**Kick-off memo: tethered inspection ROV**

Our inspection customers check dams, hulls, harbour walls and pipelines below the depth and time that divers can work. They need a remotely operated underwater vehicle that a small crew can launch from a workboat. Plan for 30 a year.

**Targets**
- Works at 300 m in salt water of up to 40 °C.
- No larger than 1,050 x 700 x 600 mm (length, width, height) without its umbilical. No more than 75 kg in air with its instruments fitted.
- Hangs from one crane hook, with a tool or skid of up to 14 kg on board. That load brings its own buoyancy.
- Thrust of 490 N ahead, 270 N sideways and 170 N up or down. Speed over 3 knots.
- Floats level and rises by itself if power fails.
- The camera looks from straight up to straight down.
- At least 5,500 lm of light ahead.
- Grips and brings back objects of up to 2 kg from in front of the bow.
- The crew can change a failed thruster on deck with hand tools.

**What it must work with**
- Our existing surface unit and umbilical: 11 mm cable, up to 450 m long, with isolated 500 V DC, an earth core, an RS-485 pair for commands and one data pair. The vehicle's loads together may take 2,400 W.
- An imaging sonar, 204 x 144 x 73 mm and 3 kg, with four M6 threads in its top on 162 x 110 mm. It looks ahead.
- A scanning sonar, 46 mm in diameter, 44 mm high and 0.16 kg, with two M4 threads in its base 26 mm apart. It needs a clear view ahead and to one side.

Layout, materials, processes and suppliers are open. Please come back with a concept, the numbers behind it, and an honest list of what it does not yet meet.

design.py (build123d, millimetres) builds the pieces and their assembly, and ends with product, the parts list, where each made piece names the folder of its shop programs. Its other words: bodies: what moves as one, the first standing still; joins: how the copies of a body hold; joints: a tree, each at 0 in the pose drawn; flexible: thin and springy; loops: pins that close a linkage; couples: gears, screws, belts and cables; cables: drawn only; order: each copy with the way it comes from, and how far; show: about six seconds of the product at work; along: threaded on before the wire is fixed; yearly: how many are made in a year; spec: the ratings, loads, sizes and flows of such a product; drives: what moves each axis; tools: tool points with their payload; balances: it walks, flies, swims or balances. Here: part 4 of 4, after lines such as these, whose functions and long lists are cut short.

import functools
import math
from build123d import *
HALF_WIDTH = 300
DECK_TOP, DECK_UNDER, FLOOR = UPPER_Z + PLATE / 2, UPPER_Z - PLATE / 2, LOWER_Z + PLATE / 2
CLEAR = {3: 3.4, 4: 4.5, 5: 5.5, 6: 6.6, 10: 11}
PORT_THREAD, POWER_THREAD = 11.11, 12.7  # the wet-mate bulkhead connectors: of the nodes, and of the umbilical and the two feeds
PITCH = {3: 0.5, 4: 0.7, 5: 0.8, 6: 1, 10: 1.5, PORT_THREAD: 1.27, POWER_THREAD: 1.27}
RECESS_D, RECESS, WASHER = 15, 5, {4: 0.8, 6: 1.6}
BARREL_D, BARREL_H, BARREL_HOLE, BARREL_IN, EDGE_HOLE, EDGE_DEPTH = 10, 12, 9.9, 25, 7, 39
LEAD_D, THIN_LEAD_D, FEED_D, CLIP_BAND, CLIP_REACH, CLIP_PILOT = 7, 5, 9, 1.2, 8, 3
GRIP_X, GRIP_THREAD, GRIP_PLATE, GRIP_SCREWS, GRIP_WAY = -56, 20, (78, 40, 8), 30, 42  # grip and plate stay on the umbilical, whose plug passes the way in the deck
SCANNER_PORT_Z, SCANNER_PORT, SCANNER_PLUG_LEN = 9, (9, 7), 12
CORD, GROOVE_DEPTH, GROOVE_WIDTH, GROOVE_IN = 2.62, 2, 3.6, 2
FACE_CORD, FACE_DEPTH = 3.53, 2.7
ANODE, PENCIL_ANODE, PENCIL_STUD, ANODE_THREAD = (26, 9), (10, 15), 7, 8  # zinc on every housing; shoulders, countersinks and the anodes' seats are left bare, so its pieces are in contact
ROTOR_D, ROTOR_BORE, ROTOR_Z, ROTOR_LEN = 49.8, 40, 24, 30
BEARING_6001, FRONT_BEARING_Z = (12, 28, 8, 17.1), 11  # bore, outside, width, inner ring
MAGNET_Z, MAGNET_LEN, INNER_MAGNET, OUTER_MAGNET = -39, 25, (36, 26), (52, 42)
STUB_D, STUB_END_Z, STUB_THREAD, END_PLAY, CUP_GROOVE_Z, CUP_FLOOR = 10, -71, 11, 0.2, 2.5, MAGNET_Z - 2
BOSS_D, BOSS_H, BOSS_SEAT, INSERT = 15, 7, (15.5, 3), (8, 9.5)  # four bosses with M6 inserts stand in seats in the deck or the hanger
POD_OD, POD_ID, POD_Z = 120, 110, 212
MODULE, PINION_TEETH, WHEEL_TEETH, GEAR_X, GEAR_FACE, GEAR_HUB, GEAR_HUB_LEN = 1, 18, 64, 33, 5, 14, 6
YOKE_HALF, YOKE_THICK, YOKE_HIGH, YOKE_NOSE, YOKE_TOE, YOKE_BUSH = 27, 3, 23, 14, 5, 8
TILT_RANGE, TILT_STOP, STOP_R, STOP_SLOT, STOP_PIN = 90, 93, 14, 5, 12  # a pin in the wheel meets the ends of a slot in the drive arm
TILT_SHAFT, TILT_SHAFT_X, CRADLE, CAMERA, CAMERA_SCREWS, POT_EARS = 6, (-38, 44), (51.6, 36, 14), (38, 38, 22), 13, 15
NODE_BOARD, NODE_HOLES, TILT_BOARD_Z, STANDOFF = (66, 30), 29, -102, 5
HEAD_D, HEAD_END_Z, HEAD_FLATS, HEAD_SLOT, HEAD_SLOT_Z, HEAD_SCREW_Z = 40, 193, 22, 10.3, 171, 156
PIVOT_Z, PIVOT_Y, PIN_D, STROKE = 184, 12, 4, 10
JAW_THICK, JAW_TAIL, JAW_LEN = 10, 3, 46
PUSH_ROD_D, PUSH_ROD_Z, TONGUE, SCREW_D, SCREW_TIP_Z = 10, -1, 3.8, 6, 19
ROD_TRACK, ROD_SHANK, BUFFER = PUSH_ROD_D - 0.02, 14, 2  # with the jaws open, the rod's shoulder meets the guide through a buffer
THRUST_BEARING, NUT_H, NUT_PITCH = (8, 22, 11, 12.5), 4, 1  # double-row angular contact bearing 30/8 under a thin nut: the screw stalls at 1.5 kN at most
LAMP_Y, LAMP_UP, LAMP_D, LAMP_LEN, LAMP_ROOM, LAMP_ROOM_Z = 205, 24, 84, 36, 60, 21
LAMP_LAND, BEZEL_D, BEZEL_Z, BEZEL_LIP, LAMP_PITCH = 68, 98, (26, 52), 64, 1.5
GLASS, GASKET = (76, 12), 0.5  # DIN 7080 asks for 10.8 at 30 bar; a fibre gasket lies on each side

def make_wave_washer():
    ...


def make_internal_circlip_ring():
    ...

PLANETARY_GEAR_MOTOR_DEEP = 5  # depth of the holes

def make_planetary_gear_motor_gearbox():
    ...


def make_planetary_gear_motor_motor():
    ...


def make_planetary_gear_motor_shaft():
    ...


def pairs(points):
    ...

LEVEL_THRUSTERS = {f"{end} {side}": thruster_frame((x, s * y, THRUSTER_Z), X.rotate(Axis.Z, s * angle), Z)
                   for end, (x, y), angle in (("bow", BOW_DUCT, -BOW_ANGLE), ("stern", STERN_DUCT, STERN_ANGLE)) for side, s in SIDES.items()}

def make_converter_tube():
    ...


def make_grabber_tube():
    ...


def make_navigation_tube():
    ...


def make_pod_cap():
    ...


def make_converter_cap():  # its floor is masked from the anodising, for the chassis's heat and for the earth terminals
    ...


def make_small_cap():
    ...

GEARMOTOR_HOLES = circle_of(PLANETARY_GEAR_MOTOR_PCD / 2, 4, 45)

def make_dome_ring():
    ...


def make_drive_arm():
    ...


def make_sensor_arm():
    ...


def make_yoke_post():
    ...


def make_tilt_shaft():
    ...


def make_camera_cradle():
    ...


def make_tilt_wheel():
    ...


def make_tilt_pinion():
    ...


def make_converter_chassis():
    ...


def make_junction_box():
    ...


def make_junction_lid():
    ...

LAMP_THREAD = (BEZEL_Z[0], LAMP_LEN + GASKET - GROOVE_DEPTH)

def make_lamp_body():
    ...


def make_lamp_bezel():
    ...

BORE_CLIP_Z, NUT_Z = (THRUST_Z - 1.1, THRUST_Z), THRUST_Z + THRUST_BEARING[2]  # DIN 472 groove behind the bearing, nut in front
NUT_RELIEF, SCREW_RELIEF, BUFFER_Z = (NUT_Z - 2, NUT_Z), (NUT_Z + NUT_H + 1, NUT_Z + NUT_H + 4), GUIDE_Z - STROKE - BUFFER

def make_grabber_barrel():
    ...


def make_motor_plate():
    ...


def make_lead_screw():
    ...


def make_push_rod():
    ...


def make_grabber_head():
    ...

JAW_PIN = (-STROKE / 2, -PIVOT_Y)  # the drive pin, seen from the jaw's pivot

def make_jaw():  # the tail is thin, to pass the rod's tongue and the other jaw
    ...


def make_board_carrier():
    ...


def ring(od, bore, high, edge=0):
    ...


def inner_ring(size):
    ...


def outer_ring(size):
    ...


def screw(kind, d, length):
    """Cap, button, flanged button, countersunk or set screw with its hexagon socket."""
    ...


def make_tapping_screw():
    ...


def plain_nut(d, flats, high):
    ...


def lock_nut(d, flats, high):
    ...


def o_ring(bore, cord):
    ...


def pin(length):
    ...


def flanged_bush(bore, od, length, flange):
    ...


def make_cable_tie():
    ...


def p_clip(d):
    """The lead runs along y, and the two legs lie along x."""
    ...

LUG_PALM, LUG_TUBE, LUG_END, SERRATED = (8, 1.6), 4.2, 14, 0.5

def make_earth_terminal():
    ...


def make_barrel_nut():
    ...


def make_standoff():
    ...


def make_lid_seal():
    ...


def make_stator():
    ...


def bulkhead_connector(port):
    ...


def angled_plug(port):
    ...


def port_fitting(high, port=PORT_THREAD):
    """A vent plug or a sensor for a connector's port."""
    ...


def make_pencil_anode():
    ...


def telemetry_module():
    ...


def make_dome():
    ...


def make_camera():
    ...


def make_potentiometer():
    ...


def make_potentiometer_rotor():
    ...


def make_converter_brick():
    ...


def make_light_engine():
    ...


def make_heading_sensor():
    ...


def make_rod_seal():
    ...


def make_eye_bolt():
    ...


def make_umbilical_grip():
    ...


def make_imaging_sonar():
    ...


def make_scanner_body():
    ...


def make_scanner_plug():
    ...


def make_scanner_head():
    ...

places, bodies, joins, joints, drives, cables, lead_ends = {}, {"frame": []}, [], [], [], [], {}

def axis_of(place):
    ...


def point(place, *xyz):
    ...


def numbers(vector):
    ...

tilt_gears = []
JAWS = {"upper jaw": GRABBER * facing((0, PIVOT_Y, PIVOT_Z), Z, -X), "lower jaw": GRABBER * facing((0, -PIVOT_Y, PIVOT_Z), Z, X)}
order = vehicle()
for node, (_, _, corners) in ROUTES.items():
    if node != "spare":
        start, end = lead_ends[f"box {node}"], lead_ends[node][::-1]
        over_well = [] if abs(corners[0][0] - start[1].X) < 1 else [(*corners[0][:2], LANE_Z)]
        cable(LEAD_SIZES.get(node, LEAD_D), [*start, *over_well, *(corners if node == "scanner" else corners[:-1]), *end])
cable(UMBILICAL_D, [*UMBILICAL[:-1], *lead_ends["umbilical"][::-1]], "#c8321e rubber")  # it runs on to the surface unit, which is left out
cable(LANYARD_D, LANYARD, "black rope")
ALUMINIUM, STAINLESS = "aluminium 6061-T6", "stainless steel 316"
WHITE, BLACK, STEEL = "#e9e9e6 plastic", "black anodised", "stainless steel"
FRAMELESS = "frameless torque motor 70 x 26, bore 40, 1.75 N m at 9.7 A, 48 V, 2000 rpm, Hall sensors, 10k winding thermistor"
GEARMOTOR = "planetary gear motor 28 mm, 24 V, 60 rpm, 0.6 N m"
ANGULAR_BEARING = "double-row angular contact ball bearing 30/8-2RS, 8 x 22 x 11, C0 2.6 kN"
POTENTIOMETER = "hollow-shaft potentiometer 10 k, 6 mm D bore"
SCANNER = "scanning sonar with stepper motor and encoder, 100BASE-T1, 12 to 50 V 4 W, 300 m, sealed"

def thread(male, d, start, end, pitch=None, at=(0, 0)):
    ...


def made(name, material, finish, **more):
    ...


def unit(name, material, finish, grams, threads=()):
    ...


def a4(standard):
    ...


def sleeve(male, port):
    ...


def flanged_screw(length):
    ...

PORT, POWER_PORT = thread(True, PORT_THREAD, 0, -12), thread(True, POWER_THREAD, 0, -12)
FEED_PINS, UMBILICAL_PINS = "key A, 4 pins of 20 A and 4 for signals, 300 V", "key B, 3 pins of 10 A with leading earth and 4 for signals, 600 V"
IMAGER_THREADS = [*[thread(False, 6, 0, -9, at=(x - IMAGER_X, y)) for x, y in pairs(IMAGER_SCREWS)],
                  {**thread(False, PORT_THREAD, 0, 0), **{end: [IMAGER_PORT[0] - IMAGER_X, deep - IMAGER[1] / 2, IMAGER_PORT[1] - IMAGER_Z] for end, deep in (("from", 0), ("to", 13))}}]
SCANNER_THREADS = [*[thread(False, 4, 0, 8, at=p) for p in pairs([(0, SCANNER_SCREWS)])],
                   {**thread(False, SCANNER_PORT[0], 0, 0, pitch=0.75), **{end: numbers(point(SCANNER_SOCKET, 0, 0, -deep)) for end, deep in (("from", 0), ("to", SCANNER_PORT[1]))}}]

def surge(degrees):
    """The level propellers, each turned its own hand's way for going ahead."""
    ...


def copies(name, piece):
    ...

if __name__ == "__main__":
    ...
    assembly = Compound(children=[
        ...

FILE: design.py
        *copies("Dome ring", make_dome_ring()),  # Dome ring
        *copies("Pod cap", make_pod_cap()),  # Pod cap
        *copies("Drive arm", make_drive_arm()),  # Drive arm
        *copies("Sensor arm", make_sensor_arm()),  # Sensor arm
        *copies("Yoke post", make_yoke_post()),  # Yoke post
        *copies("Tilt shaft", make_tilt_shaft()),  # Tilt shaft
        *copies("Camera cradle", make_camera_cradle()),  # Camera cradle
        *copies("Tilt wheel", make_tilt_wheel()),  # Tilt wheel
        *copies("Tilt pinion", make_tilt_pinion()),  # Tilt pinion
        *copies("Converter tube", make_converter_tube()),  # Converter tube
        *copies("Converter cap", make_converter_cap()),  # Converter cap
        *copies("Converter chassis", make_converter_chassis()),  # Converter chassis
        *copies("Junction box", make_junction_box()),  # Junction box
        *copies("Junction lid", make_junction_lid()),  # Junction lid
        *copies("Lamp body", make_lamp_body()),  # Lamp body
        *copies("Lamp bezel", make_lamp_bezel()),  # Lamp bezel
        *copies("Grabber tube", make_grabber_tube()),  # Grabber tube
        *copies("Grabber barrel", make_grabber_barrel()),  # Grabber barrel
        *copies("Motor plate", make_motor_plate()),  # Motor plate
        *copies("Lead screw", make_lead_screw()),  # Lead screw
        *copies("Push rod", make_push_rod()),  # Push rod
        *copies("Grabber head", make_grabber_head()),  # Grabber head
        *copies("Jaw", make_jaw()),  # Jaw
        *copies("Navigation tube", make_navigation_tube()),  # Navigation tube
        *copies("Small cap", make_small_cap()),  # Small cap
        *copies("Board carrier", make_board_carrier()),  # Board carrier
        *copies("Flanged screw M6x16", screw("flanged", 6, 16)),  # Flanged screw M6x16
        *copies("Flanged screw M6x20", screw("flanged", 6, 20)),  # Flanged screw M6x20
        *copies("Flanged screw M6x25", screw("flanged", 6, 25)),  # Flanged screw M6x25
        *copies("Flanged screw M6x45", screw("flanged", 6, 45)),  # Flanged screw M6x45
        *copies("Tapping screw", make_tapping_screw()),  # Tapping screw
        *copies("Cap screw M3x6, thread lock", screw("cap", 3, 6)),  # Cap screw M3x6, thread lock
        *copies("Cap screw M3x10, thread lock", screw("cap", 3, 10)),  # Cap screw M3x10, thread lock
        *copies("Cap screw M3x20", screw("cap", 3, 20)),  # Cap screw M3x20
        *copies("Cap screw M4x10", screw("cap", 4, 10)),  # Cap screw M4x10
        *copies("Cap screw M4x16", screw("cap", 4, 16)),  # Cap screw M4x16
        *copies("Cap screw M4x16, thread lock", screw("cap", 4, 16)),  # Cap screw M4x16, thread lock
        *copies("Cap screw M4x20", screw("cap", 4, 20)),  # Cap screw M4x20
        *copies("Cap screw M4x25", screw("cap", 4, 25)),  # Cap screw M4x25
        *copies("Cap screw M5x10, thread lock", screw("cap", 5, 10)),  # Cap screw M5x10, thread lock
        *copies("Cap screw M6x80, thread lock", screw("cap", 6, 80)),  # Cap screw M6x80, thread lock
        *copies("Cap screw M6x110", screw("cap", 6, 110)),  # Cap screw M6x110
        *copies("Cap screw M10x35, thread lock", screw("cap", 10, 35)),  # Cap screw M10x35, thread lock
        *copies("Button screw M3x5", screw("button", 3, 5)),  # Button screw M3x5
        *copies("Button screw M3x6, thread lock", screw("button", 3, 6)),  # Button screw M3x6, thread lock
        *copies("Button screw M3x8, thread lock", screw("button", 3, 8)),  # Button screw M3x8, thread lock
        *copies("Button screw M4x20", screw("button", 4, 20)),  # Button screw M4x20
        *copies("Countersunk screw M3x8", screw("sunk", 3, 8)),  # Countersunk screw M3x8
        *copies("Countersunk screw M4x10, thread lock", screw("sunk", 4, 10)),  # Countersunk screw M4x10, thread lock
        *copies("Countersunk screw M4x16", screw("sunk", 4, 16)),  # Countersunk screw M4x16
        *copies("Set screw M3x4, thread lock", screw("set", 3, 4)),  # Set screw M3x4, thread lock
        *copies("Set screw M4x6, thread lock", screw("set", 4, 6)),  # Set screw M4x6, thread lock
        *copies("Set screw M5x8, thread lock", screw("set", 5, 8)),  # Set screw M5x8, thread lock
        *copies("Lock nut M6", lock_nut(6, 10, 7)),  # Lock nut M6
        *copies("Lock nut M4", lock_nut(4, 7, 5)),  # Lock nut M4
        *copies("Thin nut M8x1, thread lock", plain_nut(THRUST_BEARING[0], 13, NUT_H)),  # Thin nut M8x1, thread lock
        *copies("Barrel nut", make_barrel_nut()),  # Barrel nut
        *copies("Foot insert", ring(INSERT[0], 6, INSERT[1])),  # Foot insert
        *copies("Washer M4", ring(9, 4.3, WASHER[4])),  # Washer M4
        *copies("Washer M6", ring(12, 6.4, WASHER[6])),  # Washer M6
        *copies("Serrated washer", ring(8, 4.3, SERRATED)),  # Serrated washer

        *copies("Wave washer", make_wave_washer()),  # Wave washer
        *copies("Thrust washer", ring(15, 5.3, 1)),  # Thrust washer
        *copies("Float washer", ring(25, 6.4, 1.5)),  # Float washer
        *copies("Lifting washer", ring(30, 10.5, 2.5)),  # Lifting washer
        *copies("Standoff", make_standoff()),  # Standoff
        *copies("Jaw pivot pin", pin(HEAD_FLATS)),  # Jaw pivot pin
        *copies("Jaw drive pin", pin(JAW_THICK)),  # Jaw drive pin
        *copies("Stop pin", pin(STOP_PIN)),  # Stop pin
        *copies("Bore circlip", make_internal_circlip_ring()),  # Bore circlip
        *copies("O-ring 36", o_ring(36, CORD)),  # O-ring 36
        *copies("O-ring 41", o_ring(41, CORD)),  # O-ring 41
        *copies("O-ring 68", o_ring(68, CORD)),  # O-ring 68
        *copies("O-ring 106", o_ring(106, CORD)),  # O-ring 106
        *copies("Dome O-ring", o_ring(POD_OD, FACE_CORD)),  # Dome O-ring
        *copies("Lid O-ring", make_lid_seal()),  # Lid O-ring
        *copies("Rod seal", make_rod_seal()),  # Rod seal
        *copies("Rod buffer", ring(ROD_SHANK + 1, PUSH_ROD_D, BUFFER)),  # Rod buffer
        *copies("Bearing 6001 inner ring", inner_ring(BEARING_6001)),  # Bearing 6001 inner ring
        *copies("Bearing 6001 outer ring", outer_ring(BEARING_6001)),  # Bearing 6001 outer ring
        *copies("Thrust bearing inner ring", inner_ring(THRUST_BEARING)),  # Thrust bearing inner ring
        *copies("Thrust bearing outer ring", outer_ring(THRUST_BEARING)),  # Thrust bearing outer ring
        *copies("Propeller bush", flanged_bush(STUB_D, STUB_D + 2, 10, 18)),  # Propeller bush
        *copies("Tilt bush", flanged_bush(TILT_SHAFT, YOKE_BUSH, 4, 12)),  # Tilt bush
        *copies("Stator", make_stator()),  # Stator
        *copies("Rotor", ring(ROTOR_D, ROTOR_BORE, ROTOR_LEN, 0.3)),  # Rotor
        *copies("Inner coupling magnet", ring(*INNER_MAGNET, MAGNET_LEN, 0.3)),  # Inner coupling magnet
        *copies("Outer coupling magnet", ring(*OUTER_MAGNET, MAGNET_LEN, 0.3)),  # Outer coupling magnet
        *copies("Gearbox", make_planetary_gear_motor_gearbox()),  # Gearbox
        *copies("Gearmotor", make_planetary_gear_motor_motor()),  # Gearmotor
        *copies("Gearmotor shaft", make_planetary_gear_motor_shaft()),  # Gearmotor shaft
        *copies("Cable tie", make_cable_tie()),  # Cable tie
        *copies("P-clip 7", p_clip(LEAD_D)),  # P-clip 7
        *copies("P-clip 5", p_clip(THIN_LEAD_D)),  # P-clip 5
        *copies("Potentiometer", make_potentiometer()),  # Potentiometer
        *copies("Potentiometer rotor", make_potentiometer_rotor()),  # Potentiometer rotor
        *copies("Camera", make_camera()),  # Camera
        *copies("Dome", make_dome()),  # Dome
        *copies("Lamp glass", ring(GLASS[0], 0, GLASS[1], 0.5)),  # Lamp glass
        *copies("Seat gasket", ring(LAMP_LAND, LAMP_ROOM, GASKET)),  # Seat gasket
        *copies("Bezel gasket", ring(GLASS[0], BEZEL_LIP, GASKET)),  # Bezel gasket
        *copies("Light engine", make_light_engine()),  # Light engine
        *copies("Converter", make_converter_brick()),  # Converter
        *copies("Ethernet switch", telemetry_module()),  # Ethernet switch
        *copies("Tether modem", telemetry_module()),  # Tether modem
        *copies("Heading sensor", make_heading_sensor()),  # Heading sensor
        *copies("Depth sensor", port_fitting(12)),  # Depth sensor
        *copies("Vent plug", port_fitting(8)),  # Vent plug
        *copies("Large vent plug", port_fitting(8, POWER_THREAD)),  # Large vent plug
        *copies("Bulkhead connector", bulkhead_connector(PORT_THREAD)),  # Bulkhead connector
        *copies("Lead plug", angled_plug(PORT_THREAD)),  # Lead plug
        *copies("Feed connector", bulkhead_connector(POWER_THREAD)),  # Feed connector
        *copies("Feed plug", angled_plug(POWER_THREAD)),  # Feed plug
        *copies("Umbilical connector", bulkhead_connector(POWER_THREAD)),  # Umbilical connector
        *copies("Umbilical plug", angled_plug(POWER_THREAD)),  # Umbilical plug
        *copies("Earth terminal", make_earth_terminal()),  # Earth terminal
        *copies("Anode", ring(ANODE[0], CLEAR[4], ANODE[1], 0.5)),  # Anode
        *copies("Pencil anode", make_pencil_anode()),  # Pencil anode
        *copies("Lifting eye", make_eye_bolt()),  # Lifting eye
        *copies("Umbilical grip", make_umbilical_grip()),  # Umbilical grip
        *copies("Grip nut", plain_nut(GRIP_THREAD, 28, 6)),  # Grip nut
        *copies("Imaging sonar", make_imaging_sonar()),  # Imaging sonar
        *copies("Scanning sonar", make_scanner_body()),  # Scanning sonar
        *copies("Scanning sonar head", make_scanner_head()),  # Scanning sonar head
        *copies("Scanner plug", make_scanner_plug()),  # Scanner plug
    ])

product = {
    "name": "Tethered underwater inspection robot (ROV), 300 m",
    "yearly": 30,
    "pieces": {
        **made("Starboard frame", "PP", WHITE),
        **made("Port frame", "PP", WHITE),
        **made("Upper deck", "PP", WHITE),
        **made("Bow deck", "PP", WHITE),
        **made("Stern deck", "PP", WHITE),
        **made("Bulkhead", "PP", WHITE),
        **made("Stern beam", "PP", WHITE),
        **made("Thruster hanger", "PP", WHITE),
        **made("Lamp bracket", "PP", WHITE),
        **made("Pod saddle", "PP", WHITE),
        **made("Saddle cap", "PP", WHITE),
        **made("Clamp base", "PP", WHITE),
        **made("Clamp cap", "PP", WHITE),
        **made("Sonar plate", "PP", WHITE),
        **made("Sonar post", ALUMINIUM, BLACK),
        **made("Cross rod", ALUMINIUM, BLACK),
        **made("Cover post", ALUMINIUM, BLACK),
        **made("Lifting post", STAINLESS, STEEL),
        **made("Grip plate", STAINLESS, STEEL),
        **made("Ballast bar", STAINLESS, "grey stainless steel"),
        **made("Trim weight", STAINLESS, "dark grey stainless steel"),
        **made("Fairing", "ASA", "#f0b000 plastic"),
        **made("Lower float", "foam", "beige foam"),
        **made("Upper float", "foam", "beige foam"),
        **made("Sonar foot", ALUMINIUM, BLACK),
        **made("Motor housing", ALUMINIUM, BLACK),
        **made("End shield", ALUMINIUM, "aluminium"),
        **made("Nose cap", ALUMINIUM, BLACK),
        **made("Rotor shaft", "stainless steel 303", STEEL),
        **made("Coupling hub", "free-cutting steel 11SMnPb30", "zinc steel"),
        **made("Barrier cup", "titanium grade 2", "titanium"),
        **made("Nozzle", "PP-GF30", "black plastic"),
        **made("Right propeller", "PA12", "black plastic"),
        **made("Left propeller", "PA12", "black plastic"),
        **made("Drive board", "FR4", "green"),
        **made("Node board", "FR4", "green"),
        **made("Navigation board", "FR4", "green"),
        **made("Junction board", "FR4", "green"),
        **made("Camera housing", ALUMINIUM, BLACK),
        **made("Dome ring", ALUMINIUM, BLACK),
        **made("Pod cap", ALUMINIUM, BLACK),
        **made("Drive arm", "aluminium 5052-H32", BLACK),
        **made("Sensor arm", "aluminium 5052-H32", BLACK),
        **made("Yoke post", ALUMINIUM, BLACK),
        **made("Tilt shaft", "stainless steel 303", STEEL),
        **made("Camera cradle", ALUMINIUM, BLACK),
        **made("Tilt wheel", ALUMINIUM, BLACK),
        **made("Tilt pinion", "brass C360", "brass"),
        **made("Converter tube", ALUMINIUM, BLACK),
        **made("Converter cap", ALUMINIUM, BLACK),
        **made("Converter chassis", ALUMINIUM, "aluminium"),
        **made("Junction box", ALUMINIUM, BLACK),
        **made("Junction lid", ALUMINIUM, BLACK),
        **made("Lamp body", ALUMINIUM, BLACK, threads=[thread(True, LAMP_D, *LAMP_THREAD, pitch=LAMP_PITCH)]),
        **made("Lamp bezel", ALUMINIUM, "aluminium", threads=[thread(False, LAMP_D, *LAMP_THREAD, pitch=LAMP_PITCH)]),
        **made("Grabber tube", ALUMINIUM, BLACK),
        **made("Grabber barrel", ALUMINIUM, BLACK),
        **made("Motor plate", ALUMINIUM, "aluminium"),
        **made("Lead screw", "phosphor bronze", "bronze", threads=[thread(True, SCREW_D, SCREW_RELIEF[1], SCREW_TIP_Z), thread(True, THRUST_BEARING[0], NUT_Z, SCREW_RELIEF[0], NUT_PITCH)]),
        **made("Push rod", STAINLESS, STEEL, threads=[thread(False, SCREW_D, PUSH_ROD_Z, SCREW_TIP_Z + 2)]),
        **made("Grabber head", ALUMINIUM, BLACK),
        **made("Jaw", STAINLESS, "dark grey stainless steel"),
        **made("Navigation tube", ALUMINIUM, BLACK),
        **made("Small cap", ALUMINIUM, BLACK),
        **made("Board carrier", "aluminium 5052-H32", "aluminium"),
        "Flanged screw M6x16": flanged_screw(16),
        "Flanged screw M6x20": flanged_screw(20),
        "Flanged screw M6x25": flanged_screw(25),
        "Flanged screw M6x45": flanged_screw(45),
        "Tapping screw": a4("TAPPING 3.9x13"),
        "Cap screw M3x6, thread lock": a4("ISO4762 M3x6"),
        "Cap screw M3x10, thread lock": a4("ISO4762 M3x10"),
        "Cap screw M3x20": a4("ISO4762 M3x20"),
        "Cap screw M4x10": a4("ISO4762 M4x10"),
        "Cap screw M4x16": a4("ISO4762 M4x16"),
        "Cap screw M4x16, thread lock": a4("ISO4762 M4x16"),
        "Cap screw M4x20": a4("ISO4762 M4x20"),
        "Cap screw M4x25": a4("ISO4762 M4x25"),
        "Cap screw M5x10, thread lock": a4("ISO4762 M5x10"),
        "Cap screw M6x80, thread lock": a4("ISO4762 M6x80"),
        "Cap screw M6x110": a4("ISO4762 M6x110"),
        "Cap screw M10x35, thread lock": a4("ISO4762 M10x35"),
        "Button screw M3x5": a4("ISO7380 M3x5"),
        "Button screw M3x6, thread lock": a4("ISO7380 M3x6"),
        "Button screw M3x8, thread lock": a4("ISO7380 M3x8"),
        "Button screw M4x20": a4("ISO7380 M4x20"),
        "Countersunk screw M3x8": a4("ISO10642 M3x8"),
        "Countersunk screw M4x10, thread lock": a4("ISO10642 M4x10"),
        "Countersunk screw M4x16": a4("ISO10642 M4x16"),
        "Set screw M3x4, thread lock": a4("ISO4026 M3x4"),
        "Set screw M4x6, thread lock": a4("ISO4026 M4x6"),
        "Set screw M5x8, thread lock": a4("ISO4026 M5x8"),
        "Lock nut M6": a4("ISO7040 M6"),
        "Lock nut M4": a4("ISO10511 M4"),
        "Thin nut M8x1, thread lock": a4("ISO4035 M8x1"),
        "Barrel nut": unit("cross dowel barrel nut M6, 10 x 12, slotted, stainless A4", STAINLESS, STEEL, 5.6, [{"male": False, "d": 6, "pitch": 1, "from": [-5, 0, -BARREL_H / 2], "to": [5, 0, -BARREL_H / 2]}]),
        "Foot insert": unit("heat-set threaded insert M6, 8 x 9.5, knurled, stainless A4", STAINLESS, STEEL, 1.9, [thread(False, 6, 0, INSERT[1])]),
        "Washer M4": a4("ISO7089 M4"),
        "Washer M6": a4("ISO7089 M6"),
        "Serrated washer": unit("serrated lock washer DIN 6798 M4, 8 x 0.5, stainless A4", STAINLESS, STEEL, 0.2),
        "Wave washer": {**unit("wave washer for a 28 mm bearing, overlap type that clings in the bore, 28 x 23 x 0.3, free height 2.8, 40 N at 1.4", "spring steel", "blackened steel", 0.43), "flexible": True},
        "Thrust washer": unit("large washer ISO7093 M5, 15 x 1, stainless A4", STAINLESS, STEEL, 1.2),
        "Float washer": unit("penny washer M6, 25 x 1.5, stainless A4", STAINLESS, STEEL, 5.4),
        "Lifting washer": unit("large washer ISO7093 M10, 30 x 2.5, stainless A4", STAINLESS, STEEL, 12),
        "Standoff": unit("male-female hexagon standoff M3 x 5 + 3, 5.5 across flats, brass", "brass", "brass", 1.1, [thread(True, 3, 0, -3), thread(False, 3, STANDOFF, 1)]),
        "Jaw pivot pin": unit("knurled dowel pin 4 x 22, knurl on 5 mm of one end, stainless A4", STAINLESS, STEEL, 2.2),
        "Jaw drive pin": unit("grooved pin ISO 8742 4 x 10, grooves on the middle third, stainless", STAINLESS, STEEL, 1),
        "Stop pin": unit("dowel pin ISO 2338 4 m6 x 12, stainless", STAINLESS, STEEL, 1.2),
        "Bore circlip": {**unit("bore circlip DIN 472 22 x 1, groove 23 x 1.1", "spring steel", "blackened steel", 1.012), "flexible": True},
        "Cable tie": {**unit("cable tie 9 x 500, nylon, 780 N", "PA6", "black plastic", 9), "flexible": True},
        "P-clip 7": {**unit("nylon P-clip 7 mm, 10 wide, M4, black", "PA6", "black plastic", 0.7), "flexible": True},
        "P-clip 5": {**unit("nylon P-clip 5 mm, 10 wide, M4, black", "PA6", "black plastic", 0.6), "flexible": True},
        "O-ring 36": {"bought": "ORING 36x2.62", "material": "rubber NBR"},
        "O-ring 41": {"bought": "ORING 41x2.62", "material": "rubber NBR"},
        "O-ring 68": {"bought": "ORING 68x2.62", "material": "rubber NBR"},
        "O-ring 106": {"bought": "ORING 106x2.62", "material": "rubber NBR"},
        "Dome O-ring": {"bought": "ORING 120x3.53", "material": "rubber NBR"},
        "Lid O-ring": unit("O-ring 168 x 3.53, NBR", "rubber NBR", "black rubber", 6),
        "Rod seal": unit("hydraulic rod seal 10 x 18 x 5, polyurethane u-cup, 400 bar", "polyurethane 93 shore a", "blue", 0.8),
        "Rod buffer": unit("polyurethane washer 10 x 15 x 2", "polyurethane 93 shore a", "amber plastic", 0.2),
        "Bearing 6001 inner ring": {"bought": "BEARING 6001"},
        "Bearing 6001 outer ring": {"bought": "BEARING 6001"},
        "Thrust bearing inner ring": unit(ANGULAR_BEARING, "bearing steel 100Cr6", "steel", 6),
        "Thrust bearing outer ring": unit(ANGULAR_BEARING, "bearing steel 100Cr6", "steel", 14),
        "Propeller bush": unit("flanged plain bush 10 x 12 x 10, flange 18, PPS for running in water", "PPS with solid lubricant", "dark grey plastic", 0.8),
        "Tilt bush": unit("flanged plain bush 6 x 8 x 4, flange 12, plastic", "filled pa6 with solid lubricant", "dark grey plastic", 0.3),
        "Stator": unit(FRAMELESS, "laminated silicon steel and copper", "copper", 370),
        "Rotor": unit(FRAMELESS, "steel ring with neodymium magnets", "nickel", 153),
        "Inner coupling magnet": unit("ring magnet 36 x 26 x 25, NdFeB, 8 poles", "neodymium", "nickel", 91),
        "Outer coupling magnet": unit("ring magnet 52 x 42 x 25, NdFeB, 8 poles, with back iron, potted in epoxy", "epoxy over neodymium", "black plastic", 125),
        "Gearbox": unit(GEARMOTOR, "steel and zinc", "steel", 85.8, [thread(False, 3, 0, -PLANETARY_GEAR_MOTOR_DEEP, at=p) for p in GEARMOTOR_HOLES]),
        "Gearmotor": unit(GEARMOTOR, "zinc steel", "grey zinc steel", 85),
        "Gearmotor shaft": unit(GEARMOTOR, "steel C45", "steel", 5.3),
        "Potentiometer": unit(POTENTIOMETER, "PBT", "black plastic", 5),
        "Potentiometer rotor": unit(POTENTIOMETER, "PBT", "white plastic", 0.5),
        "Camera": unit("colour camera 1/2 inch CCD, 3.8 mm lens, 91 deg, two-wire Ethernet output 100BASE-T1, 24 V 2 W", "aluminium", BLACK, 70, [thread(False, 3, 0, 7, at=p) for p in pairs([(0, CAMERA_SCREWS)])]),
        "Dome": unit("acrylic dome port 124 mm with 14 mm skirt, 7 mm wall, flanged, 500 m", "acrylic", "clear", 233),
        "Lamp glass": unit("toughened borosilicate sight glass 76 x 12, DIN 7080", "glass", "clear", 121),
        "Seat gasket": unit("sight glass gasket 68 x 60 x 0.5, aramid fibre", "aramid fibre sheet", "grey", 0.7),
        "Bezel gasket": unit("sight glass gasket 76 x 64 x 0.5, aramid fibre", "aramid fibre sheet", "grey", 1.1),
        "Light engine": unit("LED light engine 48 V 28 W, 3200 lm, dimmed over RS-485, with reflector and rear socket", "aluminium", "chrome", 30),
        "Converter": unit("isolated DC-DC converter 500 V to 48 V, 1200 W, full brick, fused input", "aluminium", "black plastic", 240),
        "Ethernet switch": unit("Ethernet switch module, four two-wire 100BASE-T1 ports and a 100BASE-TX uplink, 18 to 60 V 2 W", "aluminium", "aluminium", 25),
        "Tether modem": unit("tether modem module, HomePlug AV on one pair, 50 Mbit/s over 450 m, 100BASE-TX port, 18 to 60 V 3 W", "aluminium", "aluminium", 25),
        "Heading sensor": unit("compass, rate gyro and tilt sensor module, I2C, 3.3 V 0.03 W", "FR4", "green", 8),
        "Depth sensor": unit("depth sensor 35 bar, 0.5%, 7/16-20 UNF with O-ring, 3.3 V", STAINLESS, STEEL, 28, [PORT]),
        "Vent plug": unit("vent and blanking plug 7/16-20 UNF with O-ring", STAINLESS, STEEL, 22, [PORT]),
        "Large vent plug": unit("vent and blanking plug 1/2-20 UNF with O-ring", STAINLESS, STEEL, 29, [POWER_PORT]),
        "Bulkhead connector": unit("wet-mate bulkhead connector, keyed, 10 pins, 600 V, 10 A a pin, 7/16-20 UNF with O-ring", STAINLESS, STEEL, 30, [PORT, sleeve(True, PORT_THREAD)]),
        "Lead plug": unit("wet-mate angled plug, keyed, 10 pins, 600 V, 10 A a pin, with locking sleeve", "neoprene and acetal", "black plastic", 16, [sleeve(False, PORT_THREAD)]),
        "Feed connector": unit(f"wet-mate bulkhead connector, {FEED_PINS}, 1/2-20 UNF with O-ring", STAINLESS, STEEL, 42, [POWER_PORT, sleeve(True, POWER_THREAD)]),
        "Feed plug": unit(f"wet-mate angled plug, {FEED_PINS}, with locking sleeve", "neoprene and acetal", "black plastic", 24, [sleeve(False, POWER_THREAD)]),
        "Umbilical connector": unit(f"wet-mate bulkhead connector, {UMBILICAL_PINS}, 1/2-20 UNF with O-ring", STAINLESS, STEEL, 42, [POWER_PORT, sleeve(True, POWER_THREAD)]),
        "Umbilical plug": unit(f"wet-mate angled plug, {UMBILICAL_PINS}, with locking sleeve", "neoprene and acetal", "black plastic", 24, [sleeve(False, POWER_THREAD)]),
        "Earth terminal": unit("bare ring terminal 2.5 mm2, M4", "copper, tinned", "tin", 1.2),
        "Anode": unit("zinc disc anode 26 x 9", "zinc", "grey zinc", 32),
        "Pencil anode": unit("zinc pencil anode 10 x 15 on a steel stud M4", "zinc", "grey zinc", 9, [thread(True, 4, 0, -PENCIL_STUD)]),
        "Lifting eye": unit("eye bolt DIN580 M10, 230 kg, stainless A4, with locking patch", STAINLESS, STEEL, 93, [thread(True, 10, 0, -17)]),
        "Umbilical grip": unit("cable gland M20 x 1.5 with mesh grip, cable 9 to 12 mm, stainless A4", STAINLESS, STEEL, 110, [thread(True, GRIP_THREAD, 0, -15, pitch=1.5)]),
        "Grip nut": unit("gland lock nut M20 x 1.5, stainless A4", STAINLESS, STEEL, 17, [thread(False, GRIP_THREAD, 0, 6, pitch=1.5)]),
        "Imaging sonar": unit("multibeam imaging sonar, 100BASE-T1, 20 to 72 V 25 W, 300 m, sealed", "anodised aluminium", BLACK, 3000, IMAGER_THREADS),
        "Scanning sonar": unit(SCANNER, "anodised aluminium", BLACK, 110, SCANNER_THREADS),
        "Scanning sonar head": unit(SCANNER, "polyurethane", "#27465f plastic", 50),
        "Scanner plug": unit("underwater plug for the scanning sonar, keyed, 6 pins, with screw lock M9 x 0.75", "polyurethane and acetal", "black plastic", 5, [thread(True, SCANNER_PORT[0], 0, 1 - SCANNER_PORT[1], pitch=0.75)]),
    },
    "bodies": bodies,
    "joins": joins,
    "joints": joints,
    "loops": [{"between": [body, "push rod"], "type": "slot", "at": numbers(point(place, *JAW_PIN, 0)), "axis": numbers(axis_of(place)), "along": numbers((point(place, *JAW_PIN, 0) - place.position).normalized())} for body, place in JAWS.items()],
    "couples": [{"follows": "tilt motor", "drive": "camera tilt", "ratio": -WHEEL_TEETH / PINION_TEETH, "between": tilt_gears},
                {"follows": "push rod", "drive": "grabber screw", "ratio": PITCH[SCREW_D] / 360, "between": ["Push rod-1", "Lead screw-1"]}],
    "drives": drives,
    # The 14 kg is what the frame carries in air; a tool or skid of that weight brings its own buoyancy
    "tools": [{"on": "Upper deck-1", "at": [0, 0, DECK_UNDER], "payload_kg": 14}, {"on": "Jaw-1", "at": numbers(point(JAWS["upper jaw"], JAW_LEN - 8, 1 - PIVOT_Y, 0)), "payload_kg": 2}],
    "balances": True,
    # Supply rails
    #   500 V DC, 5.6 A: from the surface unit (insulation monitor; its stop button opens the contactor and so cuts every drive) through the umbilical to the two converters; its earth core goes to the converter pod's cap and chassis
    #   48 V, 25 A starboard and 25 A port, with a common return: from one converter each, through its feed lead (two pins a pole), to that side's junction board
    #   24 V 1 A and 3.3 V on each node board, 12 V and 3.3 V on each drive board and on the navigation board: from the board's own step-down converter and regulator
    # Loads; each one's lead has a plug-in blade fuse and a status LED on the junction board, and carries 48 V (two pins a pole) and the RS-485 pair
    #   six thruster motors, 9.7 A in the phases and 13 A at peak torque, fused at 15 A: drive board in the thruster, three phase wires, harness of the Hall sensors and the winding's thermistor; leads bow, stern and vertical, on both sides
    #     a drive holds its phases to 13 A and its draw from the rail to 7.7 A, so peak torque is there up to 1000 rpm, a fouled propeller blows no fuse, and a side takes 24.7 A at most
    #     it turns the current down as the winding nears 130 C
    #   two lamps, 0.6 A each: driver on the light engine; leads starboard lamp and port lamp
    #   tilt gearmotor 0.35 A, limited to 0.4 A, potentiometer and camera: node board in the camera pod; lead camera
    #   grabber gearmotor 0.35 A, limited to 0.4 A and switched off when its shunt shows a stall: node board in the grabber; lead grabber
    #   heading and depth sensors: navigation board in its pod; lead navigation
    #   scanning sonar 0.1 A and imaging sonar 0.5 A: their own electronics; leads scanner and imager
    #   Ethernet switch and tether modem, 0.1 A: fused plug on the port junction board
    # Data
    #   commands: one RS-485 pair at 57.6 kbit/s with fail-safe receivers, ended by 120 ohms at the surface and by 240 ohms on each junction board
    #   video and sonar: one pair each, point to point, from camera, imager and scanner to the switch; from there through the modem and the port feed to the umbilical's data pair
    "cables": cables,
    "order": order,
    "show": [{"light": True, "move": {**surge(1080), "sonar scan": 180, "camera tilt": 50}, "seconds": 1.5, "steady": True},
             {"move": {"vertical starboard propeller": 1080, "vertical port propeller": -1080, "sonar scan": 360, "camera tilt": -70, "grabber screw": 3600}, "seconds": 2},
             {"move": {**surge(1800), "sonar scan": 540, "camera tilt": -30, "grabber screw": 0}, "seconds": 1.5},
             {"move": {**surge(720), "vertical starboard propeller": 0, "vertical port propeller": 0, "sonar scan": 720, "camera tilt": 0}, "seconds": 1.5}],
    "spec": {"grams": 63400,
             "size": [None, 2 * HALF_WIDTH, 509], "depth_m": 300, "ip": 68, "volts": 500, "watts": 2400, "ambient": 40, "use": "underwater vehicle, wet, salt water, outdoor", "celsius": [-10, 45],
             "loads": [{"on": "Motor housing-3", "newtons": 140, "way": numbers(axis_of(LEVEL_THRUSTERS["bow starboard"]))}, {"joint": "grabber screw", "newton_metres": 0.7}]},
}
